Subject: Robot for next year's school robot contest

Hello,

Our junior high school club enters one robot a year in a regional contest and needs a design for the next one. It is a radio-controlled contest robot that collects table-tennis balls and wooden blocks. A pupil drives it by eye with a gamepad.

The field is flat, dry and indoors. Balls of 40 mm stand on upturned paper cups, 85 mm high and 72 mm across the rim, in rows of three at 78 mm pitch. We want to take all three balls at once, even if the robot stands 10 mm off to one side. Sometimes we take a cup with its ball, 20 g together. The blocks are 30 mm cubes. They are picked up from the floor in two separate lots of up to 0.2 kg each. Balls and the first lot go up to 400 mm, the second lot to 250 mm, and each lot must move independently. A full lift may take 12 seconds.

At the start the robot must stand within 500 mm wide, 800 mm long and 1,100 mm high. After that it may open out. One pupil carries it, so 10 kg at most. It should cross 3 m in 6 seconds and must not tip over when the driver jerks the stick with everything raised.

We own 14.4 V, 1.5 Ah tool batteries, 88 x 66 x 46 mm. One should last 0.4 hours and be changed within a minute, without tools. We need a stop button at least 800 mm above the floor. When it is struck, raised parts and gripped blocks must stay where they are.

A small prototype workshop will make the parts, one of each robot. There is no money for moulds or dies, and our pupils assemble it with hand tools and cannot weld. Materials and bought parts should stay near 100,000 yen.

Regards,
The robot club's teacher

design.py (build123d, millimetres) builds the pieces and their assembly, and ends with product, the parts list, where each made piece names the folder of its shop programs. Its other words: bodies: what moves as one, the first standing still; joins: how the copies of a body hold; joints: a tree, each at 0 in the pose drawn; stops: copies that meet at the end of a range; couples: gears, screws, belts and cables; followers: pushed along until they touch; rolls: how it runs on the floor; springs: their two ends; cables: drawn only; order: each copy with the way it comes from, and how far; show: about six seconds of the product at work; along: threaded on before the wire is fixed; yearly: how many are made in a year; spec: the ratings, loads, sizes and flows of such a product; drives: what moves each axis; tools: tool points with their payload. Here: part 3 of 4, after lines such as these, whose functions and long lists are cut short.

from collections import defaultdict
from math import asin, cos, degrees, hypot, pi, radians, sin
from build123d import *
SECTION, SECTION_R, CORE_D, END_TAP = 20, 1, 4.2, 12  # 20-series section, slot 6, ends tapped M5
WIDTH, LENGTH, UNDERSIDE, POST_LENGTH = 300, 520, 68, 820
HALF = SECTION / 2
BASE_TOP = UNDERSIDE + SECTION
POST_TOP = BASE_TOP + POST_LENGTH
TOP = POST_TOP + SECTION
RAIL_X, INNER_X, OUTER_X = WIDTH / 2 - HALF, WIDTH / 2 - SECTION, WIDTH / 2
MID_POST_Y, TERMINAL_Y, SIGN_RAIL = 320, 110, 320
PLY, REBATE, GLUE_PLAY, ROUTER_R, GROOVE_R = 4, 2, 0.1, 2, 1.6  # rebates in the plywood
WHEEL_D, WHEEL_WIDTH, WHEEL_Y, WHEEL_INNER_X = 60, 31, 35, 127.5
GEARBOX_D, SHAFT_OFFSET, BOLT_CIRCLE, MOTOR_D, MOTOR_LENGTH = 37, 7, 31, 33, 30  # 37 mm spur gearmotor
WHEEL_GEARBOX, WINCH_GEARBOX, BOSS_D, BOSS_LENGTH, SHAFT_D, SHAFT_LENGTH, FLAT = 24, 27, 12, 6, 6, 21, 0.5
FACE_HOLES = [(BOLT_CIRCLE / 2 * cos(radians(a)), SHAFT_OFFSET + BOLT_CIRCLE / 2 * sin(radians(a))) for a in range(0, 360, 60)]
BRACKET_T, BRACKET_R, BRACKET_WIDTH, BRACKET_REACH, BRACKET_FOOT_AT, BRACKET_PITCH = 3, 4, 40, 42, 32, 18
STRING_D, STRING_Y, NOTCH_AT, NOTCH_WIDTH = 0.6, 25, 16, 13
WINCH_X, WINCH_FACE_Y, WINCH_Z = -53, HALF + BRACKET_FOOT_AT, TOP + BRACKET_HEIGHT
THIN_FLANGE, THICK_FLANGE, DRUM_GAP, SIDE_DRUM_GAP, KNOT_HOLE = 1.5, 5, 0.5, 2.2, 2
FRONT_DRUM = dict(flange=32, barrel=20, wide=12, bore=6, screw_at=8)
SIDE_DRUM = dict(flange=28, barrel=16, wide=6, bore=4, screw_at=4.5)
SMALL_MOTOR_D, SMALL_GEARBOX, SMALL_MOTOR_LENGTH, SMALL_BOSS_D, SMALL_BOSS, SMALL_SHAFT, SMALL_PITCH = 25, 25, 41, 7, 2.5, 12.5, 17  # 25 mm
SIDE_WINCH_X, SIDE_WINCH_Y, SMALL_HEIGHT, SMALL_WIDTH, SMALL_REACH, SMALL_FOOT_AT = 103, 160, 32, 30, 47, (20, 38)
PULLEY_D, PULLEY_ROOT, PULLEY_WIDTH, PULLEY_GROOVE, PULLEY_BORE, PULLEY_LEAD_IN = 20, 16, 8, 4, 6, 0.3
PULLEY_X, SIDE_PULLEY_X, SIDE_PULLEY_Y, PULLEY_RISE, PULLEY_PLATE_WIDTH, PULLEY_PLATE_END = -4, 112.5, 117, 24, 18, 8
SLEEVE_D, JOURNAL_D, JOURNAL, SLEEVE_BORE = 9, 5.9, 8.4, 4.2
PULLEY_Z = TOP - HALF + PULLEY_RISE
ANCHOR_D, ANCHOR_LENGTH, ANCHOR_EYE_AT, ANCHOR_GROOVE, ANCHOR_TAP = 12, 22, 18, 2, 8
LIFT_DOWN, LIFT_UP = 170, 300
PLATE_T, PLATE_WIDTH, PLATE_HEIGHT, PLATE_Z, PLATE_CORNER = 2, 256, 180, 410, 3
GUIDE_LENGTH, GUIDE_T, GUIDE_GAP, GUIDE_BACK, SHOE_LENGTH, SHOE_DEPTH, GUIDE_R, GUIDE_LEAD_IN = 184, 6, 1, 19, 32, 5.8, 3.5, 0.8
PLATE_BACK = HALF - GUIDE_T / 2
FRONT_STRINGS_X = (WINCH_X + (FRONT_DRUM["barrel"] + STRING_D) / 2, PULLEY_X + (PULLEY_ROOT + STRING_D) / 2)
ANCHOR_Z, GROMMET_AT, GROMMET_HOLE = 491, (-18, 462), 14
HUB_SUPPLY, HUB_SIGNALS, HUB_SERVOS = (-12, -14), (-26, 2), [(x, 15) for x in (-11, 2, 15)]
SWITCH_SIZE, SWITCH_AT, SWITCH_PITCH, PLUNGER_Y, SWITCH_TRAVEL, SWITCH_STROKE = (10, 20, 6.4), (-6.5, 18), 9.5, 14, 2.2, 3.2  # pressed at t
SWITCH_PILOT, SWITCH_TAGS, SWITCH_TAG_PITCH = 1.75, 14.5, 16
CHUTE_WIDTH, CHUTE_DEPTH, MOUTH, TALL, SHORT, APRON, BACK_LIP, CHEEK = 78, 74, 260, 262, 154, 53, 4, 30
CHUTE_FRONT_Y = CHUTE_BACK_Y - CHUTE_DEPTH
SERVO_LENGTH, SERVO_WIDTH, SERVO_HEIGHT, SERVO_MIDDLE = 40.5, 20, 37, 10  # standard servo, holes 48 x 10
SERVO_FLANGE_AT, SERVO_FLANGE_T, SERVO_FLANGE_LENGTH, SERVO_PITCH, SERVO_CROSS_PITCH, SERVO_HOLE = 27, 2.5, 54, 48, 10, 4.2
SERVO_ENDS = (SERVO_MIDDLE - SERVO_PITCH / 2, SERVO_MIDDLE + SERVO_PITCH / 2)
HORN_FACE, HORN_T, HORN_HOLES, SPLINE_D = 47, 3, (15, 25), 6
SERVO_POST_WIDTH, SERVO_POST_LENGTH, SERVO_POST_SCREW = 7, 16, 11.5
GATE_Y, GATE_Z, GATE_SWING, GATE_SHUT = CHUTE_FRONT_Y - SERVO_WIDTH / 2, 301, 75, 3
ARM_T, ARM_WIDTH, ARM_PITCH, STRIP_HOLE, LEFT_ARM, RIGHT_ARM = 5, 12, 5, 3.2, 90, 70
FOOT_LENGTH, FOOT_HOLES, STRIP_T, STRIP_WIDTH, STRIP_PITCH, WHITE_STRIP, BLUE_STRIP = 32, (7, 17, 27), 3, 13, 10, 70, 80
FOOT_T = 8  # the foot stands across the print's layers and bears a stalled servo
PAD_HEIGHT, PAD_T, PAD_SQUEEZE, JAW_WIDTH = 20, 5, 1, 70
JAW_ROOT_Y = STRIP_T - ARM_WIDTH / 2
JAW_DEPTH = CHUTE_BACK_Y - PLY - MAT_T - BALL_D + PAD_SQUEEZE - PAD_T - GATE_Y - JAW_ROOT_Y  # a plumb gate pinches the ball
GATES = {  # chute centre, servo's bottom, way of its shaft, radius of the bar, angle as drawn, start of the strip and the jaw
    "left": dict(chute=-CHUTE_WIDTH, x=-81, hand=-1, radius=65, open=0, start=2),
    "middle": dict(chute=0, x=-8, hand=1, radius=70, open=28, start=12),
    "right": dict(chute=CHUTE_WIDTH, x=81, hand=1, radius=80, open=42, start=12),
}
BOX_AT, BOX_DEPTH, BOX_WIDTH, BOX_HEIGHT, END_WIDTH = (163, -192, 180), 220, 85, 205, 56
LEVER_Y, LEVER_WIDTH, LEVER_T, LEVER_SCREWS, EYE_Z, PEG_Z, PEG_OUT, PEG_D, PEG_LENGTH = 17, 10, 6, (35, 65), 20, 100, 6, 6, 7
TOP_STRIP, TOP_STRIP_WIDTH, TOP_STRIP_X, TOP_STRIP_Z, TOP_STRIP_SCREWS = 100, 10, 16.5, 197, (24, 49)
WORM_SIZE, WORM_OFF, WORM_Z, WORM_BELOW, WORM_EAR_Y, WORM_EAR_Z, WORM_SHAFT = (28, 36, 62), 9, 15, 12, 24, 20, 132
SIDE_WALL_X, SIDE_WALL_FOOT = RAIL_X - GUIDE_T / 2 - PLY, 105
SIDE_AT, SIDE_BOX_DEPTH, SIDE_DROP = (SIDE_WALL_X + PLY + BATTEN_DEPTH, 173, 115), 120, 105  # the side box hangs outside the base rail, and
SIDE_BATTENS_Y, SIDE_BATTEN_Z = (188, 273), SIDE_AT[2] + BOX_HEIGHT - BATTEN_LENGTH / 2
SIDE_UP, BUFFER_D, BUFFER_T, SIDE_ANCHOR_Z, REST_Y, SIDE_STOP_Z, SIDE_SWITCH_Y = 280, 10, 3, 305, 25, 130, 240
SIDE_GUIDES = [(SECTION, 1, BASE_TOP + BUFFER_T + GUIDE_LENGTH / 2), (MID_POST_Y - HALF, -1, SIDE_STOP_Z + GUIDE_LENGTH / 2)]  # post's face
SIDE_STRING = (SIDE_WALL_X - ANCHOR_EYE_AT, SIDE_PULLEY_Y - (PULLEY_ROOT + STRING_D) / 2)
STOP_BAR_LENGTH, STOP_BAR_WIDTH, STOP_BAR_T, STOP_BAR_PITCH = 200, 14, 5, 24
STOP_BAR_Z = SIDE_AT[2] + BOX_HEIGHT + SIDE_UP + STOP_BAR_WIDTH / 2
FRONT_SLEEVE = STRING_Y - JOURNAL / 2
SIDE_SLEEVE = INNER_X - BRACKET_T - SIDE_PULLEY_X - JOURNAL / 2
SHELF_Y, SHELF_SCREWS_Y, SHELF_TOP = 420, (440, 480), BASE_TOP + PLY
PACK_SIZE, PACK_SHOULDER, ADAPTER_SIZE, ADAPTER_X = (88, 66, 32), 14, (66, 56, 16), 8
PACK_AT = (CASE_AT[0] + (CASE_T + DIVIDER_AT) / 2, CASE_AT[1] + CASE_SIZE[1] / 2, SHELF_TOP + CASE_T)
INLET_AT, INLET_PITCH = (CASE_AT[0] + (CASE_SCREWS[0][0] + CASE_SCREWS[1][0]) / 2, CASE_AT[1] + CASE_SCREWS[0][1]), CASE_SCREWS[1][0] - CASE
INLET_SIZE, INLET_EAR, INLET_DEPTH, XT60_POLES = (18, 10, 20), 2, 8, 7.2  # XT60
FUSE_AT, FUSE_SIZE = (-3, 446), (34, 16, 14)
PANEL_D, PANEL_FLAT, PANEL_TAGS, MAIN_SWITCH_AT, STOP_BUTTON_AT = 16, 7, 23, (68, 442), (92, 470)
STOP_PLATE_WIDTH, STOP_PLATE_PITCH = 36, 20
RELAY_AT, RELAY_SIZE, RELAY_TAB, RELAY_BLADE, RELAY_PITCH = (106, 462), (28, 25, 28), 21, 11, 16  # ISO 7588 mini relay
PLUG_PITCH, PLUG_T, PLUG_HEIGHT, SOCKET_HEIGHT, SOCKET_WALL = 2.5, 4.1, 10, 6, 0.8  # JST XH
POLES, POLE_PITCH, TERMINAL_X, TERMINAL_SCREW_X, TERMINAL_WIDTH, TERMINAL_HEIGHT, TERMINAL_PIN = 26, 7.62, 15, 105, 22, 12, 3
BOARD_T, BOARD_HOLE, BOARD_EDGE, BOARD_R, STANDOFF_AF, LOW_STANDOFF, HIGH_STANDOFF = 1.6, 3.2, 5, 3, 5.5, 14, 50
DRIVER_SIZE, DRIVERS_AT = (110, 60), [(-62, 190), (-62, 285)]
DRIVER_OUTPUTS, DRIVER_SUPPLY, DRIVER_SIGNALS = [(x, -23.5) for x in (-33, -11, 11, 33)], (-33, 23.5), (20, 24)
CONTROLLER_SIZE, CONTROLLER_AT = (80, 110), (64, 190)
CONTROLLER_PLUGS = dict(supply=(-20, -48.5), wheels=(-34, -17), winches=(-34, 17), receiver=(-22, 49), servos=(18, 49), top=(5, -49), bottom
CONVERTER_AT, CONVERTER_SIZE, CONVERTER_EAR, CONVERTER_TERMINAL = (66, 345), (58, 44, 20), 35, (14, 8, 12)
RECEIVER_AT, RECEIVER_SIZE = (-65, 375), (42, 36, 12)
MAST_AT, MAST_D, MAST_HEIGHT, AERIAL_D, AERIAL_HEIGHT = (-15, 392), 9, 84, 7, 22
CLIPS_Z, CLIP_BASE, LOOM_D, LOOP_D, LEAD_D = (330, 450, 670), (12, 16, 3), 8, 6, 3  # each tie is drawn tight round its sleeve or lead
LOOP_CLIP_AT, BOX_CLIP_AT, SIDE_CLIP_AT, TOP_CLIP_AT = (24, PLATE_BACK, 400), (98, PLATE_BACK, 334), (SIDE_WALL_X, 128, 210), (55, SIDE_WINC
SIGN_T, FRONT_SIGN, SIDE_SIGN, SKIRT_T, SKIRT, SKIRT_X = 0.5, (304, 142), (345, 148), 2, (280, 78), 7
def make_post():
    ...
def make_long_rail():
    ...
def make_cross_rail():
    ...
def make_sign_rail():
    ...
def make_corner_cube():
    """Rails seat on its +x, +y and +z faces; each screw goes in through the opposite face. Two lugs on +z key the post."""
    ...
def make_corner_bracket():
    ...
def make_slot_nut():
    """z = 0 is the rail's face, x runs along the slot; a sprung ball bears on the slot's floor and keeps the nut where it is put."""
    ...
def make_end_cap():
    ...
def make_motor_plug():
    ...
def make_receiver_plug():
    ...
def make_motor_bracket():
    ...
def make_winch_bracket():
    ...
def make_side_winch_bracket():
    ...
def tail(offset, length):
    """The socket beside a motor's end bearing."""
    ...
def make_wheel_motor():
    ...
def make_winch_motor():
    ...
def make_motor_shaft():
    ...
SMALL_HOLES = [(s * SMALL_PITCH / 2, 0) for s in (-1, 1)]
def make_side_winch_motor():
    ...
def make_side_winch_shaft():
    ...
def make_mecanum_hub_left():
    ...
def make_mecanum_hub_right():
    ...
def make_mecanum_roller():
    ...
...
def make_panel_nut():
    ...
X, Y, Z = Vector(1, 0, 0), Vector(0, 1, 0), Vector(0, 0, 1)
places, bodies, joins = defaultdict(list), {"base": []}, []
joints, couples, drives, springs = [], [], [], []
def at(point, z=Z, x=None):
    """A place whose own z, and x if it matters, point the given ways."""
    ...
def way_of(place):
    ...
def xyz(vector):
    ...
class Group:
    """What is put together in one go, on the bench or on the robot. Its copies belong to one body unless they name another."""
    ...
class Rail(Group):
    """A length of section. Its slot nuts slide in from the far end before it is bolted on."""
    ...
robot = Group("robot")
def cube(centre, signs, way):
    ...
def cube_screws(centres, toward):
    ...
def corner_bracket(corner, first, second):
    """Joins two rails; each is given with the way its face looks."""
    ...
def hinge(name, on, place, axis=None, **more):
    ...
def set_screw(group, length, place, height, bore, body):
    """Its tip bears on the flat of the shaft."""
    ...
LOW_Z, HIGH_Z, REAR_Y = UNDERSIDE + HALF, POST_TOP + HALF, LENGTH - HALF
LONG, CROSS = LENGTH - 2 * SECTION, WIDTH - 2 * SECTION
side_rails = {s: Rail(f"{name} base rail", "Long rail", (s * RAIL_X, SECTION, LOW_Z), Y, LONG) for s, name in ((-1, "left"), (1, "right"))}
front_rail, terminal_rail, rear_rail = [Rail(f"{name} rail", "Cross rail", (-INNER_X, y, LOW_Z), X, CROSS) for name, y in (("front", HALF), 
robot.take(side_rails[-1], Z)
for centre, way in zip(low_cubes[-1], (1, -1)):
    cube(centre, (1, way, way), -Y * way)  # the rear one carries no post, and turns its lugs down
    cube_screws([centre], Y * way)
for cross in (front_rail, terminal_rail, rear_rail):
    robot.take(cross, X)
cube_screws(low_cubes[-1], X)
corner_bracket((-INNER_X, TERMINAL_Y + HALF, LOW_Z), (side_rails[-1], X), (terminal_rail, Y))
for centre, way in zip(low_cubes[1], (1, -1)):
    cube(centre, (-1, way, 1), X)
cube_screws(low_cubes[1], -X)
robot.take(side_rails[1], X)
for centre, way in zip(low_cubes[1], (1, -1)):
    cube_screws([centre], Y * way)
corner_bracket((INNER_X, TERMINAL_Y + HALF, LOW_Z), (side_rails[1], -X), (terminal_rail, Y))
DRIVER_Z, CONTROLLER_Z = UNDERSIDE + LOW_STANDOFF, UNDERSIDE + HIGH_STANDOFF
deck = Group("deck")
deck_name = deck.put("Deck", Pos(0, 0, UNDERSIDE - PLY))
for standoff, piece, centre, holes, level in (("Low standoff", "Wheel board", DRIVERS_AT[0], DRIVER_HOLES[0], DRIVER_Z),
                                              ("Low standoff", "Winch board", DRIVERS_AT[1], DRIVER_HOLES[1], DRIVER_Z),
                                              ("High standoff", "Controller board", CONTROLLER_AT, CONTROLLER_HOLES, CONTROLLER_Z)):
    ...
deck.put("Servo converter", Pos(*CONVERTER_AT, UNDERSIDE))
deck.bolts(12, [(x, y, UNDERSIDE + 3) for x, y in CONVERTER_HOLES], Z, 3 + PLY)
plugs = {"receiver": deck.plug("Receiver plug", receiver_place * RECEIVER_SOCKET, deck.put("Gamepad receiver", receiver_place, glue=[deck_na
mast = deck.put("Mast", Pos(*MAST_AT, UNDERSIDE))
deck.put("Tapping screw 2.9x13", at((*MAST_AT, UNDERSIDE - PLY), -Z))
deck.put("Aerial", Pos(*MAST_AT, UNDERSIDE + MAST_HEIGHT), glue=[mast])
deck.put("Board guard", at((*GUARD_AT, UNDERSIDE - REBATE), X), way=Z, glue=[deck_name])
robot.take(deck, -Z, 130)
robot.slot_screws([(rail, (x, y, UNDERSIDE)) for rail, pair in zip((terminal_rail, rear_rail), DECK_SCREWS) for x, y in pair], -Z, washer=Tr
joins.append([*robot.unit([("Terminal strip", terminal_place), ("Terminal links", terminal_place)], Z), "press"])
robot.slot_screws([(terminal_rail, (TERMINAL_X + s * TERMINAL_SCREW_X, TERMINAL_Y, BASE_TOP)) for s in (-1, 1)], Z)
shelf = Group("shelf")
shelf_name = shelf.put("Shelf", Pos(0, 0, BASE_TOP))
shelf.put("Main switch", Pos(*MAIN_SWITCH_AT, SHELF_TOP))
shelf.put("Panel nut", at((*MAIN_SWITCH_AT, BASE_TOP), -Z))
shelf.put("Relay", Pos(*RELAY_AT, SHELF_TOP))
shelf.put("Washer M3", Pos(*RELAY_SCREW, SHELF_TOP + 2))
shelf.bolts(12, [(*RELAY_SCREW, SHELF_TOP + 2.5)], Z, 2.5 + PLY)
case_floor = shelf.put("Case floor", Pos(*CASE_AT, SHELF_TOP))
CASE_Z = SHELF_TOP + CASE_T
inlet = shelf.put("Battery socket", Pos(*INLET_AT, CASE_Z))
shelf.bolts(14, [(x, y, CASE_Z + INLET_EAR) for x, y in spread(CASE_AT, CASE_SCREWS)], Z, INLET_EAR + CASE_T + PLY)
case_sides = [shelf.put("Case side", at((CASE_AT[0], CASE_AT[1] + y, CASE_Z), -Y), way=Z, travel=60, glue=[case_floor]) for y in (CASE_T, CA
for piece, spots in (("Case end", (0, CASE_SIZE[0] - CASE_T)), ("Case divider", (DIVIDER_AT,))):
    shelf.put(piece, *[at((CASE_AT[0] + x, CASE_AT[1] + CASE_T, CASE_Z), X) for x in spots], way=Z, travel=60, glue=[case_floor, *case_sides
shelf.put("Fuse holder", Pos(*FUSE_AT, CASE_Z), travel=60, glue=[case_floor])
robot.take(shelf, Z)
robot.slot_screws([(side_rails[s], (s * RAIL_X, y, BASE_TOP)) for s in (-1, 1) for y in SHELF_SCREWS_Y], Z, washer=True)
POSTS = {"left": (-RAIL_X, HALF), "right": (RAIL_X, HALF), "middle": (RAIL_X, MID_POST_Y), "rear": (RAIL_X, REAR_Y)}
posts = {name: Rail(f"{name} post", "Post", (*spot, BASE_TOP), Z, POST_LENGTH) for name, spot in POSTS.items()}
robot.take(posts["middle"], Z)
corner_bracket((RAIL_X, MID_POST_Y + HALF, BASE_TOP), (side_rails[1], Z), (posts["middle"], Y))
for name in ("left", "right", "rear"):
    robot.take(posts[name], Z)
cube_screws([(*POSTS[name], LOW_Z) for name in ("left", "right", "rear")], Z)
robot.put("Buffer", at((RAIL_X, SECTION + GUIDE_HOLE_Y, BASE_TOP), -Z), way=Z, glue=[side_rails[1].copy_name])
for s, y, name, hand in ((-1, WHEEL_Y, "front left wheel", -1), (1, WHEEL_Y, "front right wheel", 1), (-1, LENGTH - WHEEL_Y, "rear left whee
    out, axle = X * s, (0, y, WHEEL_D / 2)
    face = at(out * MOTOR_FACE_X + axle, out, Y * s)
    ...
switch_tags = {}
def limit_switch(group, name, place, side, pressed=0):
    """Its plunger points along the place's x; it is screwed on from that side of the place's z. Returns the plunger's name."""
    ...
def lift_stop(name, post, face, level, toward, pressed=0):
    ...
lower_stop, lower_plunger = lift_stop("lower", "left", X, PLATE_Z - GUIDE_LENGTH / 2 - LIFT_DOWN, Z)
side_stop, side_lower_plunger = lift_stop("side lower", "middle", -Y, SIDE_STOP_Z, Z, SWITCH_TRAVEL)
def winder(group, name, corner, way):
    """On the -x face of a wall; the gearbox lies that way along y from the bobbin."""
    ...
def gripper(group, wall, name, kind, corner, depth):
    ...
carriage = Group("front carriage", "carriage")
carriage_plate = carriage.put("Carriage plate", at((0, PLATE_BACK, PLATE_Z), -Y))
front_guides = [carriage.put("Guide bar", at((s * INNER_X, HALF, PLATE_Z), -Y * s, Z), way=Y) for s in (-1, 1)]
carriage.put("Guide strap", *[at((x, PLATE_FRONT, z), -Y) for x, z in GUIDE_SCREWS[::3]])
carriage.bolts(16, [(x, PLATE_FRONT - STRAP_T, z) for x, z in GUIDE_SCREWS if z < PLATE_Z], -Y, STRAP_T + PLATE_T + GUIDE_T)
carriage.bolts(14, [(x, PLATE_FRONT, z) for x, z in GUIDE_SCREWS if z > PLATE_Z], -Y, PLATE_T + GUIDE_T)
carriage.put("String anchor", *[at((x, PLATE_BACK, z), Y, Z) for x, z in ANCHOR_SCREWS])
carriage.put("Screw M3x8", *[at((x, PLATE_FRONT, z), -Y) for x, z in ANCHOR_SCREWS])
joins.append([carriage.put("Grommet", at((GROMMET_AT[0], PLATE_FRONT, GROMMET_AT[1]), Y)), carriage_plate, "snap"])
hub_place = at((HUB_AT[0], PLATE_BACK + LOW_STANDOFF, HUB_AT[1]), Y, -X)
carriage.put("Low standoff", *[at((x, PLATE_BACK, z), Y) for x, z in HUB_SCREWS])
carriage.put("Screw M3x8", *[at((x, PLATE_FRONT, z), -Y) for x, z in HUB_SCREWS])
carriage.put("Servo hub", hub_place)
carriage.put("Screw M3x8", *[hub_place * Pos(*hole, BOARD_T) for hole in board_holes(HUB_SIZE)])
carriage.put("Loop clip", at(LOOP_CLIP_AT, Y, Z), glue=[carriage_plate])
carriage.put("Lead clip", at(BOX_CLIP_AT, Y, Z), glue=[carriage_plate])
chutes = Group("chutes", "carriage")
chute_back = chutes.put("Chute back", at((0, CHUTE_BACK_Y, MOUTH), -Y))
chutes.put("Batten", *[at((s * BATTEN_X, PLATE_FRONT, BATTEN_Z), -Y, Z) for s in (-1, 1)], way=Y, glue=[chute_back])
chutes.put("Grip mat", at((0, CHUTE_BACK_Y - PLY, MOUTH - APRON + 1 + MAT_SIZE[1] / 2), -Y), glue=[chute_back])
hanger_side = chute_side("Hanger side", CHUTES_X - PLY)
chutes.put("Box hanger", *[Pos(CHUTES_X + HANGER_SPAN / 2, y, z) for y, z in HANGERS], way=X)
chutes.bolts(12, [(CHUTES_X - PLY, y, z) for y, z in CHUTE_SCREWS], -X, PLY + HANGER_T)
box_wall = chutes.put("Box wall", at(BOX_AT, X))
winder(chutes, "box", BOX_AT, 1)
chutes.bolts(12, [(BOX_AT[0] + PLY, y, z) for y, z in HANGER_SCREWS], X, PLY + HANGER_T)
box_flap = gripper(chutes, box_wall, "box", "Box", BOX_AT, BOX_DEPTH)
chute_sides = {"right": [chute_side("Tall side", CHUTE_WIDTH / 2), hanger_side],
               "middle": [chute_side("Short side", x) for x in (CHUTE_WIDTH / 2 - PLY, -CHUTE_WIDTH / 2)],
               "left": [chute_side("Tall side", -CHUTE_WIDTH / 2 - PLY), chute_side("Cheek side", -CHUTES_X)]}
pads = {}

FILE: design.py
for name in ("left", "right", "middle"):
    g = GATES[name]
    body, hand, out = f"{name} gate", g["hand"], X * g["hand"]
    unit = Group(f"{name} chute front", "carriage")
    front_name = unit.put(f"{name.capitalize()} front", at((g["chute"], CHUTE_FRONT_Y, MOUTH), Y, -X))
    joins.extend([front_name, side, "glue"] for side in chute_sides[name])
    servo = at((g["x"], GATE_Y, GATE_Z), out, -Z)
    swung = Pos(g["x"] + hand * HORN_FACE, GATE_Y, GATE_Z) * Rot(-g["open"], 0, 0)
    mount = Group(f"{name} servo", "carriage")
    parts = mount.unit([("Servo", servo), ("Servo horn", swung * at(-out * HORN_FACE, out, -Z), body)], -Y)
    mount.put("Servo post", *[servo * Pos(end, 0, SERVO_FLANGE_AT) for end in SERVO_ENDS], way=Y)
    mount.put("Tapping screw 2.9x9.5", *[servo * Pos(*hole, SERVO_FLANGE_AT + SERVO_FLANGE_T) for hole in SERVO_HOLES], travel=11)
    unit.take(mount, -Y, 50)
    unit.bolts(30, [(g["x"] + hand * (SERVO_FLANGE_AT - SERVO_POST_SCREW), CHUTE_FRONT_Y - SERVO_WIDTH, GATE_Z - end) for end in SERVO_ENDS], -Y, SERVO_WIDTH + PLY)
    bar = swung * Pos(0, 0, -g["radius"])
    gate = Group(body, body)
    gate.put("Left gate arm" if hand < 0 else "Right gate arm", bar)
    gate.put("Blue strip" if name == "middle" else "White strip", bar * at((-hand * g["start"], -ARM_WIDTH / 2, 0), Y, -out))
    root = bar * Pos(-hand * (g["start"] + JAW_WIDTH / 2), JAW_ROOT_Y, 0)
    jaw_name = gate.put(f"{name.capitalize()} jaw", root, way=bar.y_axis.direction)
    gate.put("Tapping screw 2.9x19", *[bar * at((-hand * x, -ARM_WIDTH / 2 - FOOT_T, 0), -Y) for x in FOOT_HOLES[1:]])
    pad = root * at((0, JAW_DEPTH, pad_rise(name)), Y)
    pads[gate.put("Jaw pad", pad, glue=[jaw_name])] = [g["chute"], *xyz((pad * Pos(0, 0, PAD_T)).position)[1:]]
    unit.take(gate, out, 110)
    unit.put("Screw M3x8", *[swung * at((hand * ARM_T, 0, -r), out) for r in HORN_HOLES], body=body)
    chutes.take(unit, -Y, 130)
    hinge(body, "carriage", swung, -X, range=[-GATE_SHUT - g["open"], GATE_SWING - g["open"]])
    drives.append({"joint": body, "by": parts, "rated": 0.3, "peak": 1.0, "speed": 350, "brake": False})
carriage.take(chutes, -Y, 60)
carriage.put("Tapping screw 2.9x16", *[at((x, PLATE_BACK, z), Y) for x, z in BATTEN_SCREWS])
robot.take(carriage, Z, 760)
upper_stop, upper_plunger = lift_stop("upper", "left", X, PLATE_Z + GUIDE_LENGTH / 2 + LIFT_UP, -Z)

# ---- Side carriage
side = Group("side carriage", "side carriage")
side_wall = side.put("Side wall", at((SIDE_WALL_X, 0, 0), X))
side_guides = [side.put("Guide bar", at((RAIL_X, face, middle), -X * way, Z), way=X) for face, way, middle in SIDE_GUIDES]
side.bolts(16, [(SIDE_WALL_X, y, z) for y, z in SIDE_GUIDE_SCREWS], -X, PLY + GUIDE_T)
side.put("String anchor", at((SIDE_WALL_X, SIDE_STRING[1], SIDE_ANCHOR_Z), -X, Z))
side.put("Washer M3", at((SIDE_WALL_X + PLY, SIDE_STRING[1], SIDE_ANCHOR_Z), X))
side.put("Screw M3x10", at((SIDE_WALL_X + PLY + 0.5, SIDE_STRING[1], SIDE_ANCHOR_Z), X))
side.put("Lead clip", at(SIDE_CLIP_AT, -X), glue=[side_wall])
side.put("Orange strip", at((SIDE_WALL_X, REST_Y + TOP_STRIP, SIDE_AT[2] + WORM_Z - WORM_BELOW - TOP_STRIP_WIDTH / 2), -X, -Y), glue=[side_wall])
winder(side, "side", (SIDE_WALL_X, *SIDE_AT[1:]), -1)
side_box = Group("side box", "side carriage")
side_box_wall = side_box.put("Side box wall", at(SIDE_AT, X))
side_box.put("Batten", *[at((SIDE_WALL_X + PLY, y, SIDE_BATTEN_Z), X, Z) for y in SIDE_BATTENS_Y], way=-X, glue=[side_box_wall])
side_flap = gripper(side_box, side_box_wall, "side", "Side", SIDE_AT, SIDE_BOX_DEPTH)
side.take(side_box, X)
side.put("Tapping screw 2.9x16", *[at((SIDE_WALL_X, y, z), -X) for y, z in SIDE_BATTEN_SCREWS])
robot.take(side, Z, POST_TOP)
upper_bar = Group("stop bar")
side_upper_stop = upper_bar.put("Stop bar", at((OUTER_X, MID_POST_Y, STOP_BAR_Z), X))
side_upper_plunger = limit_switch(upper_bar, "side upper", at((OUTER_X + STOP_BAR_T + SWITCH_SIZE[2] / 2, SIDE_SWITCH_Y, STOP_BAR_Z - STOP_BAR_WIDTH / 2), X, -Z), 1)
robot.take(upper_bar, X)
robot.slot_screws([(posts["middle"], (OUTER_X, MID_POST_Y, STOP_BAR_Z + s * STOP_BAR_PITCH / 2)) for s in (-1, 1)], X, grip=STOP_BAR_T)

# ---- Top frame
top_front = Rail("top front rail", "Cross rail", (-INNER_X, HALF, HIGH_Z), X, CROSS)
top_right = Rail("top right rail", "Long rail", (RAIL_X, SECTION, HIGH_Z), Y, LONG)
top_left = Rail("top left rail", "Sign rail", (-RAIL_X, SECTION, HIGH_Z), Y, SIGN_RAIL)
top_cross = Rail("winch rail", "Cross rail", (-INNER_X, SIDE_WINCH_Y, HIGH_Z), X, CROSS)
high_cubes = {name: (*POSTS[name], HIGH_Z) for name in ("left", "right", "rear")}
for centre, signs in zip(high_cubes.values(), ((1, 1, -1), (-1, 1, -1), (-1, -1, -1))):
    cube(centre, signs, Z)
cube_screws(high_cubes.values(), -Z)
for rail_group, ends in ((top_front, (("left", X), ("right", -X))), (top_right, (("right", Y), ("rear", -Y))), (top_left, (("left", Y),))):
    robot.take(rail_group, Z)
    for name, toward in ends:
        cube_screws([high_cubes[name]], toward)
joins.append([robot.put("End cap", at((-RAIL_X, SECTION + SIGN_RAIL, HIGH_Z), Y)), top_left.copy_name, "press"])
corner_bracket((RAIL_X, MID_POST_Y + HALF, POST_TOP), (top_right, -Z), (posts["middle"], Y))
robot.take(top_cross, Z)
corner_bracket((-INNER_X, SIDE_WINCH_Y + HALF, HIGH_Z), (top_left, X), (top_cross, Y))
corner_bracket((INNER_X, SIDE_WINCH_Y + HALF, HIGH_Z), (top_right, -X), (top_cross, Y))

# ---- The stop button stands at hand height at the rear, where it is struck from above
stop_panel = Group("stop panel")
stop_panel.put("Stop plate", Pos(*STOP_BUTTON_AT, POST_TOP - BRACKET_T))
stop_panel.put("Stop button", Pos(*STOP_BUTTON_AT, POST_TOP))
stop_panel.put("Panel nut", at((*STOP_BUTTON_AT, POST_TOP - BRACKET_T), -Z))
robot.take(stop_panel, -Z)
robot.slot_screws([(top_right, (RAIL_X, STOP_BUTTON_AT[1] + s * STOP_PLATE_PITCH / 2, POST_TOP)) for s in (-1, 1)], -Z)

# ---- Winches and pulleys
winch_face = at((WINCH_X, WINCH_FACE_Y, WINCH_Z), -Y, -X)
robot.put("Winch bracket", winch_face, way=Z)
robot.slot_screws([(top_front, (WINCH_X + s * BRACKET_PITCH / 2, HALF, TOP)) for s in (-1, 1)], Z)
winch_axis = at(winch_face.position, -Y, Z)
front_motor = robot.unit([("Winch motor", winch_face), ("Winch motor shaft", winch_axis, "front winch")], Y)
robot.put("Screw M3x8", *[winch_face * Pos(*hole, BRACKET_T) for hole in FACE_HOLES[:4]], travel=10)

plugs["front winch"] = robot.plug("Motor plug", winch_face * tail(SHAFT_OFFSET, WINCH_GEARBOX + MOTOR_LENGTH), front_motor[0])
front_drum_place = winch_axis * Pos(0, 0, BOSS_LENGTH + DRUM_GAP)
front_drum = robot.put("Front drum", front_drum_place, body="front winch")
set_screw(robot, 6, front_drum_place, FRONT_DRUM["screw_at"], FRONT_DRUM["bore"], "front winch")

SIDE_WINCH_Z = TOP + SMALL_HEIGHT
side_axis = at((SIDE_WINCH_X, SIDE_WINCH_Y, SIDE_WINCH_Z), X, Z)
side_face = at(side_axis.position, X, -Y)
robot.put("Side winch bracket", at(side_axis.position + X * BRACKET_T, -X, Y), way=Z)
robot.slot_screws([(top_cross, (SIDE_WINCH_X + BRACKET_T - z, SIDE_WINCH_Y, TOP)) for z in SMALL_FOOT_AT], Z)
side_motor = robot.unit([("Side winch motor", side_face), ("Side winch shaft", side_axis, "side winch")], -X, 60)
robot.put("Screw M3x8", *[side_face * Pos(*hole, BRACKET_T) for hole in SMALL_HOLES], travel=10)
plugs["side winch"] = robot.plug("Motor plug", side_face * tail(0, SMALL_GEARBOX + SMALL_MOTOR_LENGTH), side_motor[0])
side_drum_place = side_axis * Pos(0, 0, BRACKET_T + SIDE_DRUM_GAP)
side_drum = robot.put("Side drum", side_drum_place, body="side winch")
set_screw(robot, 6, side_drum_place, SIDE_DRUM["screw_at"], SIDE_DRUM["bore"], "side winch")


def pulley(name, rail_group, seat, face, toward, sleeve_piece, shoulder, bolt):
    """A plate on the rail's face, and beyond it on a bolt the sleeve, the pulley and a washer."""
    plate_place = at(seat, face, Z.cross(face))
    foot = Vector(seat) + Z * PULLEY_RISE + face * BRACKET_T * (face.dot(toward) > 0)
    along = lambda d: at(foot + toward * d, toward)
    group = Group(name)
    group.put("Pulley plate", plate_place)
    group.put(sleeve_piece, along(0))
    group.put("Pulley", along(shoulder + JOURNAL / 2), body=name)
    group.put("Washer M4", along(shoulder + JOURNAL))
    group.put(bolt, along(shoulder + JOURNAL + 0.8), travel=50)
    group.put("Lock nut M4", at(foot - toward * BRACKET_T, -toward))
    robot.take(group, Z)
    robot.slot_screws([(rail_group, seat)], face)
    hinge(name, "base", along(shoulder + JOURNAL / 2))


pulley("front pulley", top_front, (PULLEY_X, 0, HIGH_Z), -Y, Y, "Front sleeve", FRONT_SLEEVE, "Screw M4x40")
pulley("side pulley", top_right, (INNER_X, SIDE_PULLEY_Y, HIGH_Z), -X, -X, "Side sleeve", SIDE_SLEEVE, "Screw M4x30")

# ---- Clips, card and battery
robot.put("Cable clip", *[at((INNER_X, MID_POST_Y, z), -X, Z) for z in CLIPS_Z], glue=[posts["middle"].copy_name])
robot.put("Loop clip", at(TOP_CLIP_AT, Y), glue=[top_cross.copy_name])
robot.put("Skirt", at((SKIRT_X - SKIRT[0] / 2, 0, BASE_TOP - 2), -Y), glue=[front_rail.copy_name])
robot.put("Front sign", at((-FRONT_SIGN[0] / 2, 0, POST_TOP), -Y), glue=[posts["left"].copy_name, posts["right"].copy_name])
robot.put("Side sign", at((-OUTER_X, 1 + SIDE_SIGN[0], TOP), -X, -Y), glue=[top_left.copy_name, posts["left"].copy_name])
battery, adapter = robot.unit([("Battery", Pos(PACK_AT)), ("Battery adapter", Pos(PACK_AT))], Z, 80)
joins.append([battery, case_floor, "rests"])
# For charging: pull the plug, open the strap, lift the pack out by the ends of its adapter, and slide that off in the hand
strap = robot.put("Battery strap", Pos(PACK_AT), in_place="tied")
joins += [[strap, held, "tie"] for held in (battery, shelf_name)]
plugs["battery"] = robot.plug("Battery plug", Pos(*INLET_AT, CASE_Z + INLET_SIZE[2]), inlet)


# ---- The two lifts
FRONT_WIND, SIDE_WIND = [360 / (pi * (d["barrel"] + STRING_D)) for d in (FRONT_DRUM, SIDE_DRUM)]  # degrees of the drum for a millimetre of lift
joints[:0] = [{"name": "lift", "type": "slide", "on": "base", "moves": "carriage", "at": [0, HALF, PLATE_Z], "axis": [0, 0, 1], "range": [-LIFT_DOWN, LIFT_UP]},
              {"name": "side lift", "type": "slide", "on": "base", "moves": "side carriage", "at": [RAIL_X, MID_POST_Y / 2, (SIDE_GUIDES[0][2] + SIDE_GUIDES[1][2]) / 2], "axis": [0, 0, 1], "range": [0, SIDE_UP]}]
hinge("front winch", "base", front_drum_place, -Y, range=[-LIFT_DOWN * FRONT_WIND, LIFT_UP * FRONT_WIND])
hinge("side winch", "base", side_drum_place, -X, range=[0, SIDE_UP * SIDE_WIND])
couples += [{"follows": "lift", "drive": "front winch", "ratio": 1 / FRONT_WIND, "drum": front_drum, "cable": True},
            {"follows": "side lift", "drive": "side winch", "ratio": 1 / SIDE_WIND, "drum": side_drum, "cable": True}]
# Peak torques are those at the winch board's current limits, which keep a jammed lift from bending its carriage.
# The winches are geared so low that their loads cannot turn them back, with or without power. The motors' brush friction alone, 1.4 and 1.0 mN m,
#   holds 0.38 N m at the front drum and 0.23 at the side drum, against loads of 0.21 and 0.08; the friction of gears and guides comes on top.
drives += [{"joint": "front winch", "by": front_motor, "rated": 0.6, "peak": 1.0, "speed": 270, "brake": False},
           {"joint": "side winch", "by": side_motor, "rated": 0.2, "peak": 0.3, "speed": 300, "brake": False}]

# ================================================================ Strings and wiring
# Supply, 7.5 A at most: the 14.4 V pack (16.8 V full) -> XT60 plug -> 10 A fuse -> contact of the 30 A relay -> plus poles 17 to 21 of the terminal strip;
#   its minus -> poles 22 to 26. Short loops bridge each group of five. Leads of 1.5 mm2 or more.
# 14.4 V, 0.2 A: fuse -> main switch -> stop button (normally closed) -> the relay's coil, 0.75 mm2. Either one drops the relay and cuts everything.
# 14.4 V, 2.2 A: wheel board, four DRV8871 (0.55 A limit, PWM capped at 12 V) -> poles 1 to 8 -> the four wheel motors, 0.33 mm2.
# 14.4 V, 2.4 A: winch board, the same bridges -> poles 9 to 16 -> front winch (limited to 0.9 A), side winch (0.32 A), box flap and side flap
#   motors (0.58 A each), by twin leads. Each motor has a keyed plug.
# 14.4 V, 2.7 A: servo converter -> 5 V, 7.5 A -> twin 1.25 mm2 in the hanging loop -> servo hub, with a 2.5 A resettable fuse and a keyed socket for
#   each servo -> 0.33 mm2 leads.
# 14.4 V, 0.2 A: controller board, with its own fuse and regulators -> a 9-way lead to each driver board, a 4-way lead with the servo pulses to
#   the hub, a 6-way lead to the gamepad receiver (3.3 V), a twin lead to each limit switch of the front lift, and a loop through both of the side
#   lift's (all normally closed). The controller stores the way in which the side lift ran into a switch, and lets it leave only the other way.
# The 9-way and 4-way leads join pin 1 to pin 1; their last core, the black one, is ground. The hub's supply has its red core on pin 1.
# No motor has an encoder or a brake: the pupil drives by eye, the winches hold by their gearing, and the worms lock themselves.
# With both lifts up and loaded, wheels lift at 0.23 g. The controller ramps every change of speed at 0.15 g, also when the link is lost, and never
#   shorts a wheel motor. Behind that stands the current limit: the two wheels of a leaning robot push with 0.15 g at most, too little to throw it over.
cables = []
RED, BLACK, WHITE, GREY, BLUE, YELLOW, ORANGE, BROWN = [f"{c} plastic" for c in ("#d8404a", "black", "white", "#70727c", "#4a58b8", "#e0c050", "#f09040", "#8a5030")]
LINE = "#d8f0a0 cord"  # braided polyethylene


def on(body, *points, way=None):
    return [(body, Vector(p), way) for p in points]


def cable(d, finish, *points, ways={}, across=X, fans={}, keyed=False):
    """Points lie on the base unless on() names their body; a cable runs through each toward the next, or the way given by its number.
    Several finishes give so many cores side by side; at the first (0) or last (-1) point they fan out to the pitch of their terminals.
    On a keyed lead the fans point from pin 1 to the last pin, and the cores twist on the way so that each meets its own."""
    stops = [p if isinstance(p, tuple) and isinstance(p[0], str) else ("base", Vector(p), None) for p in points]
    spots = [p for _, p, _ in stops]
    legs = [(b - a).normalized() for a, b in zip(spots, spots[1:])]
    heads = [Vector(ways.get(k, stops[k][2] or a + b)).normalized() for k, (a, b) in enumerate(zip(legs[:1] + legs, legs + legs[-1:]))]
    cores = [finish] if isinstance(finish, str) else finish
    for k, colour in enumerate(cores):
        side, through = across, []
        for n, ((body, p, _), head) in enumerate(zip(stops, heads)):
            side = (side - head * side.dot(head)).normalized()
            pitch = fans.get(n, fans.get(n - len(stops), side * d))
            pitch = pitch if keyed or pitch.dot(side) >= 0 else -pitch
            through.append([body, xyz(p + pitch * (k - (len(cores) - 1) / 2)), xyz(head)])
        cables.append({"d": d, "finish": colour, "through": through})


def pole(k, row):
    """The screw of a pole, in the front (-1) or the rear (1) row."""
    return Vector(TERMINAL_X + pole_x(k), TERMINAL_Y + row * TERMINAL_WIDTH / 4, BASE_TOP + TERMINAL_HEIGHT + 4.5)


def driver_plug(k, spot):
    return Vector(*DRIVERS_AT[k], DRIVER_Z + BOARD_T + 2) + Vector(spot)


def controller_plug(name):
    return Vector(*CONTROLLER_AT, CONTROLLER_Z + BOARD_T + 2) + Vector(CONTROLLER_PLUGS[name])


def hub_plug(spot):
    return (hub_place * Pos(*spot, BOARD_T + 2)).position


def into(name, run=12, height=PLUG_HEIGHT):
    """The last two points of a lead that ends in that plug."""
    return [(plugs[name] * Pos(0, 0, height + d)).position for d in (run, 0)]


def poles_of(name):
    return plugs[name].x_axis.direction * PLUG_PITCH


def in_clip(spot, way, d):
    return Vector(spot) + way * (CLIP_BASE[2] + d / 2)


PLUS, MINUS, SCREW_PITCH = 16, 21, 5  # first poles of the two rails; pitch of the boards' terminals

# ---- Strings: each is drawn from where it leaves its drum, without the wound turns
NECK = (ANCHOR_D - ANCHOR_GROOVE) / 2
(drop_a, drop_b), turn, sheave = FRONT_STRINGS_X, (FRONT_DRUM["barrel"] + STRING_D) / 2, (PULLEY_ROOT + STRING_D) / 2
cable(STRING_D, LINE, *on("front winch", (drop_a, STRING_Y, WINCH_Z)), (drop_a, STRING_Y, WINCH_Z - 20), *on("carriage", (drop_a, STRING_Y, ANCHOR_Z + NECK)))
cable(STRING_D, LINE, *on("front winch", (WINCH_X + 4, STRING_Y + 5, WINCH_Z + turn - 0.5)), (PULLEY_X + sheave * cos(radians(60)), STRING_Y, PULLEY_Z + sheave * sin(radians(60))),
      (drop_b, STRING_Y, PULLEY_Z), *on("carriage", (drop_b, STRING_Y, ANCHOR_Z + NECK)), ways={1: (0.87, 0, -0.5), 2: -Z})
turn = (SIDE_DRUM["barrel"] + STRING_D) / 2
cable(STRING_D, LINE, *on("side winch", (SIDE_PULLEY_X, SIDE_WINCH_Y - 3, SIDE_WINCH_Z + turn - 0.4)), (SIDE_PULLEY_X, SIDE_PULLEY_Y - sheave * cos(radians(67)), PULLEY_Z + sheave * sin(radians(67))),
      (SIDE_PULLEY_X, SIDE_STRING[1], PULLEY_Z), *on("side carriage", (*SIDE_STRING, SIDE_ANCHOR_Z + NECK)), ways={1: (0, -0.92, -0.39), 2: -Z})
for name, carrier, corner, wall_x in (("box", "carriage", BOX_AT, BOX_AT[0]), ("side", "side carriage", SIDE_AT, SIDE_WALL_X)):
    eye = Vector(corner) + (0, LEVER_Y, EYE_Z)
    cable(STRING_D, LINE, *on(f"{name} winder", (wall_x - WORM_OFF, eye.Y, eye.Z - 0.5)), *on(carrier, eye + X * PLY), *on(f"{name} flap", eye + X * (BOX_WIDTH + LEVER_T)), across=Y)

# ---- Battery, fuse and relay
lead_out = Vector(PACK_AT) + (ADAPTER_X + ADAPTER_SIZE[0] / 2, -16, PACK_SIZE[2] + PACK_SHOULDER + 3)
fuse_in, fuse_out = [Vector(*FUSE_AT, CASE_Z + FUSE_SIZE[2]) + X * s * 13 for s in (-1, 1)]
inlet_plus, inlet_minus = [Vector(*INLET_AT, CASE_Z + 7) + (s * XT60_POLES / 2, -INLET_SIZE[1] / 2, 0) for s in (-1, 1)]
coil_minus, coil_plus, contact_in, contact_out = [Vector(*RELAY_AT, SHELF_TOP + RELAY_SIZE[2] / 2) + (sx * RELAY_PITCH / 2, -RELAY_SIZE[1] / 2 - RELAY_BLADE, sz * RELAY_PITCH / 2)
                                                  for sz in (-1, 1) for sx in (-1, 1)]
cable(2.6, (RED, BLACK), lead_out, (-20, 452, 151), (-4, 468, 160), *into("battery", 14, 2 * INLET_DEPTH), ways={0: X, 4: -Z}, across=-Y, fans={-1: X * XT60_POLES})
cable(2.6, RED, inlet_plus, (-12, 467, 108), (-16, 456, 126), fuse_in, ways={0: -Y, 3: -Z})
cable(2.6, RED, fuse_out, (12, 444, 138), (26, 440, 153), (50, 428, 138), (84, 420, 118), contact_in, ways={0: Z, 5: Y})
cable(3.4, RED, contact_out, (108, 418, 112), (84, 408, 104), (50, 408, 100), (-20, 412, 102), (-120, 404, 104), (-172, 350, 97), (-165, 290, 94), (-125, 235, 106),
      (-95, 150, 122), (-30, 130, 126), pole(PLUS, 1) + (-14, 6, 12), pole(PLUS, 1), ways={0: -Y})
cable(2.6, BLACK, inlet_minus, (-1, 466, 112), (-8, 450, 146), (-22, 420, 164), (-24, 392, 154), (-8, 330, 128), (8, 260, 138), (24, 170, 160), pole(MINUS, 1) + (-14, 10, 42), pole(MINUS, 1), ways={0: -Y})

# ---- The relay's coil: through the main switch, and in the rear post's slot to the stop button and back
main_tags, stop_tags = [[Vector(*spot, level - PANEL_TAGS) + X * s * 4 for s in (-1, 1)] for spot, level in ((MAIN_SWITCH_AT, SHELF_TOP), (STOP_BUTTON_AT, POST_TOP))]
in_rear_post = lambda y, tag: [(122, y, 132), *on("base", *[(INNER_X + 3.5, y, z) for z in (170, 500, 810)], way=Z), (121, y - 2, 842), tag + (6, 8, -18), tag]
cable(2, RED, contact_in, (92, 424, 110), (84, 413, 92), (70, 418, 66), (64, 432, 58), main_tags[0], ways={0: -Y, 5: Z})
cable(2, GREY, main_tags[1], (74, 451, 58), (78, 474, 65), (*SHELF_LEAD_HOLE, BASE_TOP), (86, 496, 110), *in_rear_post(REAR_Y + 1.1, stop_tags[0]), ways={0: -Z, 3: Z, 11: Z}, across=Y)
cable(2, GREY, coil_plus, (119, 429, 99), (126, 440, 108), (124, 478, 126), *in_rear_post(REAR_Y - 1.1, stop_tags[1]), ways={0: -Y, 10: Z})
cable(2, BLACK, coil_minus, (90, 429, 100), (80, 450, 118), (48, 464, 138), (22, 468, 153), (8, 470, 136), (4, 471, 108), inlet_minus, ways={0: -Y, 7: Y})

# ---- From the terminal strip to the boards
converter_in, converter_out = [Vector(*CONVERTER_AT, UNDERSIDE + 6) + (CONVERTER_SIZE[0] / 4, s * (CONVERTER_SIZE[1] / 2 + CONVERTER_TERMINAL[1]), 0) for s in (-1, 1)]
for first, finish, s in ((PLUS, RED, -1), (MINUS, BLACK, 1)):
    for a, b in [(pole(k, -1), pole(k + 1, -1)) for k in range(first, first + 4)]:
        cable(2.6, WHITE, a, (a + b) / 2 + (0, -16, -3), b, ways={0: -Y, 1: X, 2: Y}, across=Z)
    for k in (0, 1):
        end = driver_plug(k, DRIVER_SUPPLY) + X * s * SCREW_PITCH / 2
        start = pole(first + 1 + k, 1)
        cable(2.2, finish, start, start + (-8, 4, 20 + 6 * k), (16, 122 + 2 * s, 130 + 6 * k), (-6 + 3 * s, 165 + 10 * k, 132 + 6 * k), (-45, end.Y + 8, 128 + 3 * s), end + (3, 20, 16), end + Y * 4.5, ways={6: -Y})
    end, start = controller_plug("supply") + X * s * SCREW_PITCH / 2, pole(first + 3, 1)
    cable(2.2, finish, start, start + (-6, 2, 10), end + (6, -15, 0), end - Y * 4.5, ways={3: Y})
    start = pole(first + 4, 1)
    cable(2.2, finish, start, (85 + 12 * s, 126, 109), (85 + 3 * s, 160, 86), (80 + 3 * s, 270, 80), converter_in + X * 3 * s, ways={0: (-1, 2, 2), 4: Y})  # round the guard's front edge
for k, output in enumerate(DRIVER_OUTPUTS):
    for core in (0, 1):
        n, shift = 2 * k + core, X * (core - 0.5) * SCREW_PITCH - Y * 4.5
        near, far = driver_plug(0, output) + shift, driver_plug(1, output) + shift
        cable(1.6, (ORANGE, WHITE)[core], near, near + (1, -14, 8), pole(n, 1) + (0, 14, 8), pole(n, 1), ways={0: -Y})
        cable(1.6, (BLUE, YELLOW)[core], far, far + (2, -16, 14), (far.X + 22, 205, 112 + 3 * k), pole(8 + n, 1) + (-6, 26, 18), pole(8 + n, 1), ways={0: -Y})

# ---- Signals
for k, name, finish in ((0, "wheels", BLUE), (1, "winches", GREY)):
    a, b = controller_plug(name), driver_plug(k, DRIVER_SIGNALS)
    cable(1.1, (finish, WHITE) * 4 + (BLACK,), a, a + (-6, 4, 26), (a + b) / 2 + Z * 50, b + Z * 30, b, ways={0: Z, 4: -Z}, across=-Y,
          fans={0: -Y * PLUG_PITCH, 2: Z * 1.5, 3: Y * 1.5, -1: X * PLUG_PITCH}, keyed=True)
a = controller_plug("receiver")
cable(1.1, (BROWN, ORANGE, YELLOW, BLUE, RED, BLACK), a, a + (-4, 12, 22), (5, 330, 125), *into("receiver"), ways={0: Z, 4: -X}, fans={0: X * PLUG_PITCH, -1: poles_of("receiver")})
cable(1.2, BLACK, (RECEIVER_AT[0] + 12, RECEIVER_AT[1] + 10, UNDERSIDE + RECEIVER_SIZE[2]), (-32, 390, 105), (-22, 392, 140), (MAST_AT[0] - AERIAL_D / 2, MAST_AT[1], UNDERSIDE + MAST_HEIGHT + 4))
tag_x, tag_z = SWITCH_AT[1] - INNER_X, GUIDE_LENGTH / 2 + SWITCH_TAGS
a, b, to_switch = controller_plug("bottom"), controller_plug("top"), {0: X * SWITCH_TAG_PITCH, -1: X * PLUG_PITCH}
cable(1.1, (GREY, WHITE), (tag_x, HALF, PLATE_Z - LIFT_DOWN - tag_z), (tag_x + 3, 18, 118), (-95, 70, 114), (-20, 116, 146), a + (-16, -8, 26), a, ways={0: -Z, 5: -Z}, fans=to_switch)
cable(1.1, (GREY, WHITE), (tag_x, HALF, PLATE_Z + LIFT_UP + tag_z), (tag_x - 3, 18, 830), (-126, 28, 822), (-RAIL_X, 25, 795), (-RAIL_X, 16.5, 760), (-RAIL_X, 16.5, 450), (-RAIL_X, 16.5, 160), (-RAIL_X, 26, 125),
      (-105, 80, 114), (-25, 120, 142), b + (-16, -8, 24), b, ways={0: Z, 4: -Z, 6: -Z, 11: -Z}, fans=to_switch)

# ---- Wheel motors: the rear leads run along the left rail and drop through the deck
for k, (name, s, y) in enumerate((("rear left", -1, LENGTH - WHEEL_Y), ("rear right", 1, LENGTH - WHEEL_Y), ("front left", -1, WHEEL_Y), ("front right", 1, WHEEL_Y))):
    for core in (0, 1):
        n, c = 2 * k + core, 2 * core - 1
        start, tag = pole(n, -1), into(f"{name} wheel")[1] + Y * c * PLUG_PITCH / 2
        if y == WHEEL_Y:
            way = [(start.X + 4, 72, 84), (s * 22, tag.Y + 12, 42)]
        else:
            hole = Vector(*MOTOR_LEAD_HOLES[k], UNDERSIDE) + X * c * 1.2
            way = [(-98 - 2 * n, 82 - 2 * n, 99), (-122, 110, 97 + 2 * n), (-123, 170, 84 + 2 * n), (-123, 330, 74 + 2 * n), (-95, 404, 78 + 2 * n), hole + (-10, -10, 11), hole, hole + (0, 10, -18), (s * 27, tag.Y - 8, 33)]
        cable(1.6, WHITE if y == WHEEL_Y else GREY, start, start + (0, -15, -2), *way, tag, ways={0: -Y, len(way) + 2: X * s})
        cable(3.6, WHITE, start - Y * 3, start + (0, -15, -2))  # the crimp terminal's sleeve


# ---- Up the middle post in a braided sleeve, which the ties squeeze
SLEEVE, LOOM, LOOM_Z = "black fabric", in_clip((INNER_X, MID_POST_Y, 0), -X, LOOM_D), (170, *CLIPS_Z, POST_TOP - 50)
LOOP_CLIP = in_clip(LOOP_CLIP_AT, Y, LOOP_D)


def up_the_post(lane, clips):
    spot = LOOM + (1.5 * cos(lane), 1.5 * sin(lane), 0)
    return [spot + (-22, -6, 118), *on("base", *[spot + Z * z for z in LOOM_Z[:clips + 1]], way=Z)]


def from_strip(k):
    """A twin lead from the front screws of poles k and k + 1, back over the strip and between the boards."""
    start = pole(k, -1) + X * POLE_PITCH / 2 + Z
    return [start, start + (0, -12, 10), start + (0, -2, 26), (k - 4, 160, 112), (k - 2, 270, 100), (50, 300, 98 + k / 2)]


def hanging(lane):
    """From above the second tie, down in a free loop, and up through the tie on the carriage plate."""
    return [*on("base", (104 + lane, 312, CLIPS_Z[1] + 40), way=(-1, -0.5, 0)), *on("base", (84 + lane, 296, CLIPS_Z[1] + 10), way=(-0.2, -0.3, -1)),
            *on("carriage", (40 + lane, 115, 320), way=(-0.2, -1, -0.1)), *on("carriage", LOOP_CLIP + (2 + lane, 16, -40)),
            *on("carriage", LOOP_CLIP + (lane, 0, -6), LOOP_CLIP + (lane, 0, 6), way=Z)]


def motor_lead(d, finish, first, body, name, *points):
    cable(d, finish, *from_strip(first), *points, *on(body, *into(name), way=-way_of(plugs[name])), fans={0: X * POLE_PITCH, -1: poles_of(name)})


cable(LOOM_D, SLEEVE, *[LOOM + Z * z for z in LOOM_Z])
cable(LOOP_D, SLEEVE, *on("base", LOOM + Z * CLIPS_Z[1], way=Z), *hanging(0))
top_clip = lambda z: [(100, 270, 895 + z), (92, 192, 912 + z), *on("base", in_clip(TOP_CLIP_AT, Y, LOOP_D) + Z * z, way=-X)]
motor_lead(1.6, (ORANGE, WHITE), 8, "base", "front winch", *up_the_post(2, 4), *top_clip(-1), (-15, 179, 924), (-48, 154, 945))
motor_lead(1.6, (WHITE, WHITE), 10, "base", "side winch", *up_the_post(1, 4), *top_clip(1), (18, 179, 926), (4, 168, 944))
box_clip, side_clip = in_clip(BOX_CLIP_AT, Y, LEAD_D), in_clip(SIDE_CLIP_AT, -X, LEAD_D)

motor_lead(1.4, (GREY, BLUE), 12, "carriage", "box winder", *up_the_post(5, 2), *hanging(1.2),
           *on("carriage", (44, 14, 424), (88, 15, 385)), *on("carriage", box_clip, way=-Z), *on("carriage", (104, 8, 305), (126, -6, 290), (144, -32, 284)))
motor_lead(1.4, (GREY, BLUE), 14, "side carriage", "side winder", *up_the_post(3, 1), (110, 308, CLIPS_Z[0] + 34), *on("base", (96, 288, CLIPS_Z[0] + 8), way=(-0.1, -0.3, -1)),
           *on("side carriage", (98, 185, 200), way=(0.2, -1, 0)), *on("side carriage", side_clip, way=-Y), *on("side carriage", (124, 98, 214)))
a, b = hub_plug(HUB_SUPPLY), hub_plug(HUB_SIGNALS)
cable(2, (RED, BLACK), converter_out, (88, 390, 84), (100, 368, 102), *up_the_post(4, 2), *hanging(-0.8), *on("carriage", (14, 34, 424), (-10, 52, 414)), *on("carriage", a + Y * 14, a, way=-Y),
      ways={0: Y}, fans={0: X * 6, -2: -X * 2, -1: -X * 3.96}, keyed=True)
a = controller_plug("servos")
cable(1.1, (YELLOW, WHITE, BLUE, BLACK), a, a + (2, 10, 20), *up_the_post(0, 2)[1:], *hanging(0), *on("carriage", (16, 28, 428), (2, 44, 428)), *on("carriage", b + Y * 12, b, way=-Y),
      fans={0: X * PLUG_PITCH, -2: -X * 1.5, -1: -Z * PLUG_PITCH}, keyed=True)

# ---- The side lift's two switches, in one loop
(low_rear, low_front), (high_front, high_rear), a = switch_tags["side lower"], switch_tags["side upper"], controller_plug("side")
from_controller = lambda s: [a + X * s * PLUG_PITCH / 2, a + (s, 6, 26), (94 + s, 250, 146)]
to_the_bar = lambda tag, k: [*on("base", LOOM + Z * (570 + k), way=Z), (125, 333, 598 + k), (142, 338 + k, 606), (159 + k, 332, 607), (161 + k, 300, 608), tag + (2 * k, 14, 0),
                             *on("base", tag + (k, 4, 4), way=-Y), *on("base", tag, way=-Z)]
cable(1.1, GREY, *from_controller(1), (104, 274, 114), (126, 282, 102), low_front, ways={0: Z, 5: Z})
cable(1.1, GREY, low_rear, (130, 299, 104), *up_the_post(0.5, 2), *to_the_bar(high_rear, 0), ways={0: -Z}, across=Y)
cable(1.1, GREY, *from_controller(-1), (92, 290, 112), *up_the_post(1.5, 2), *to_the_bar(high_front, 2), ways={0: Z})

# ---- Servo leads: up the chute fronts, over the middle chute and through the grommet to the hub
LEAD_Y = CHUTE_FRONT_Y - 5
for k, (g, way) in enumerate(zip(GATES.values(), ([(-69, 352), (-50, 383), (-16, 420)], [(9, 351), (37, 373), (42, 402), (22, 432)], [(66, 348), (37, 379), (-4, 426)]))):
    x, z, end = GROMMET_AT[0], GROMMET_AT[1] + 1.5 * (k - 1), hub_plug(HUB_SERVOS[2 - k])
    start = (g["x"] + 4 * g["hand"], GATE_Y, GATE_Z - SERVO_MIDDLE + SERVO_LENGTH / 2 + 2.5)
    cable(1.2, (BROWN, RED, ORANGE), *on("carriage", start, *[(u, LEAD_Y - 2 * (k == 2), w) for u, w in way], (2 + 3 * k, -48, 442 + 5 * k), (x, -8, z), (x, PLATE_BACK + 4, z),
                                         ((x + end.X) / 2, 40, z - 4), end + (0, 20, 5), end), ways={len(way) + 2: Y, len(way) + 3: Y, len(way) + 6: -Y}, fans={-1: X * 2.54})

if __name__ == "__main__":
    def copies(name, piece):
        return [place * piece for place in places[name]]

    assembly = Compound(children=[
        *copies("Long rail", make_long_rail()),  # Long rail
        *copies("Cross rail", make_cross_rail()),  # Cross rail
        *copies("Corner cube", make_corner_cube()),  # Corner cube
        *copies("Corner bracket", make_corner_bracket()),  # Corner bracket
        *copies("Slot nut", make_slot_nut()),  # Slot nut
        *copies("Deck", make_deck()),  # Deck
        *copies("Low standoff", make_low_standoff()),  # Low standoff
        *copies("Wheel board", make_wheel_board()),  # Wheel board
        *copies("Winch board", make_winch_board()),  # Winch board
        *copies("High standoff", make_high_standoff()),  # High standoff
        *copies("Controller board", make_controller_board()),  # Controller board
        *copies("Servo converter", make_servo_converter()),  # Servo converter
        *copies("Gamepad receiver", make_gamepad_receiver()),  # Gamepad receiver
        *copies("Receiver plug", make_receiver_plug()),  # Receiver plug
        *copies("Mast", make_mast()),  # Mast
        *copies("Aerial", make_aerial()),  # Aerial
        *copies("Board guard", make_board_guard()),  # Board guard
        *copies("Terminal strip", make_terminal_strip()),  # Terminal strip
        *copies("Terminal links", make_terminal_links()),  # Terminal links
        *copies("Shelf", make_shelf()),  # Shelf
        *copies("Main switch", make_main_switch()),  # Main switch
        *copies("Panel nut", make_panel_nut()),  # Panel nut
        *copies("Stop button", make_stop_button()),  # Stop button
        *copies("Stop plate", make_stop_plate()),  # Stop plate
        *copies("Relay", make_relay()),  # Relay
        *copies("Case floor", make_case_floor()),  # Case floor
        *copies("Case side", make_case_side()),  # Case side
        *copies("Case end", make_case_end()),  # Case end
        *copies("Case divider", make_case_divider()),  # Case divider
        *copies("Battery socket", make_battery_socket()),  # Battery socket
        *copies("Fuse holder", make_fuse_holder()),  # Fuse holder
        *copies("Post", make_post()),  # Post
        *copies("Buffer", make_buffer()),  # Buffer
        *copies("Motor bracket", make_motor_bracket()),  # Motor bracket
        *copies("Wheel motor", make_wheel_motor()),  # Wheel motor
        *copies("Motor plug", make_motor_plug()),  # Motor plug
        *copies("Wheel motor shaft", make_motor_shaft()),  # Wheel motor shaft
        *copies("Wheel coupling", make_wheel_coupling()),  # Wheel coupling
        *copies("Mecanum hub left", make_mecanum_hub_left()),  # Mecanum hub left
        *copies("Mecanum roller", make_mecanum_roller()),  # Mecanum roller
        *copies("Mecanum hub right", make_mecanum_hub_right()),  # Mecanum hub right
        *copies("Stop block", make_stop_block()),  # Stop block
        *copies("Limit switch", make_limit_switch()),  # Limit switch
        *copies("Switch plunger", make_switch_plunger()),  # Switch plunger
        *copies("Carriage plate", make_carriage_plate()),  # Carriage plate
        *copies("Guide bar", make_guide_bar()),  # Guide bar
        *copies("Guide strap", make_guide_strap()),  # Guide strap
        *copies("String anchor", make_string_anchor()),  # String anchor
        *copies("Grommet", make_grommet()),  # Grommet
        *copies("Servo hub", make_servo_hub()),  # Servo hub
        *copies("Cable clip", make_cable_clip()),  # Cable clip
        *copies("Loop clip", make_loop_clip()),  # Loop clip
        *copies("Lead clip", make_lead_clip()),  # Lead clip
        *copies("Chute back", make_chute_back()),  # Chute back
        *copies("Grip mat", make_grip_mat()),  # Grip mat
        *copies("Batten", make_batten()),  # Batten
        *copies("Hanger side", make_hanger_side()),  # Hanger side
        *copies("Box hanger", make_box_hanger()),  # Box hanger
        *copies("Box wall", make_box_wall()),  # Box wall
        *copies("Worm gearbox", make_worm_gearbox()),  # Worm gearbox
        *copies("Flap motor", make_flap_motor()),  # Flap motor
        *copies("Worm shaft", make_worm_shaft()),  # Worm shaft
        *copies("Shaft bearer", make_shaft_bearer()),  # Shaft bearer
        *copies("Bobbin", make_bobbin()),  # Bobbin
        *copies("Box end", make_box_end()),  # Box end
        *copies("Orange strip", make_orange_strip()),  # Orange strip
        *copies("Box roof", make_box_roof()),  # Box roof
        *copies("Box cleat", make_box_cleat()),  # Box cleat
        *copies("Box flap", make_box_flap()),  # Box flap
        *copies("Fixed leaf", make_fixed_leaf()),  # Fixed leaf
        *copies("Flap leaf", make_flap_leaf()),  # Flap leaf
        *copies("Flap lever", make_flap_lever()),  # Flap lever
        *copies("Rubber band", make_rubber_band()),  # Rubber band
        *copies("Tall side", make_tall_side()),  # Tall side
        *copies("Cheek side", make_cheek_side()),  # Cheek side
        *copies("Short side", make_short_side()),  # Short side
        *copies("Left front", make_left_front()),  # Left front
        *copies("Servo post", make_servo_post()),  # Servo post
        *copies("Servo", make_servo()),  # Servo
        *copies("Servo horn", make_servo_horn()),  # Servo horn
        *copies("Left gate arm", make_left_gate_arm()),  # Left gate arm
        *copies("White strip", make_white_strip()),  # White strip
        *copies("Left jaw", make_left_jaw()),  # Left jaw
        *copies("Middle jaw", make_middle_jaw()),  # Middle jaw
        *copies("Right jaw", make_right_jaw()),  # Right jaw
        *copies("Jaw pad", make_jaw_pad()),  # Jaw pad
        *copies("Right front", make_right_front()),  # Right front
        *copies("Right gate arm", make_right_gate_arm()),  # Right gate arm
        *copies("Middle front", make_middle_front()),  # Middle front
        *copies("Blue strip", make_blue_strip()),  # Blue strip
        *copies("Side wall", make_side_wall()),  # Side wall
        *copies("Side box wall", make_side_box_wall()),  # Side box wall
        *copies("Side end", make_side_end()),  # Side end
        *copies("Side roof", make_side_roof()),  # Side roof
        *copies("Side cleat", make_side_cleat()),  # Side cleat
        *copies("Side flap", make_side_flap()),  # Side flap
        *copies("Stop bar", make_stop_bar()),  # Stop bar
        *copies("Sign rail", make_sign_rail()),  # Sign rail
        *copies("End cap", make_end_cap()),  # End cap
        *copies("Winch bracket", make_winch_bracket()),  # Winch bracket
        *copies("Winch motor", make_winch_motor()),  # Winch motor
        *copies("Winch motor shaft", make_motor_shaft()),  # Winch motor shaft
        *copies("Front drum", make_front_drum()),  # Front drum
        *copies("Side winch bracket", make_side_winch_bracket()),  # Side winch bracket
        *copies("Side winch motor", make_side_winch_motor()),  # Side winch motor
        *copies("Side winch shaft", make_side_winch_shaft()),  # Side winch shaft
        *copies("Side drum", make_side_drum()),  # Side drum
        *copies("Pulley plate", make_pulley_plate()),  # Pulley plate
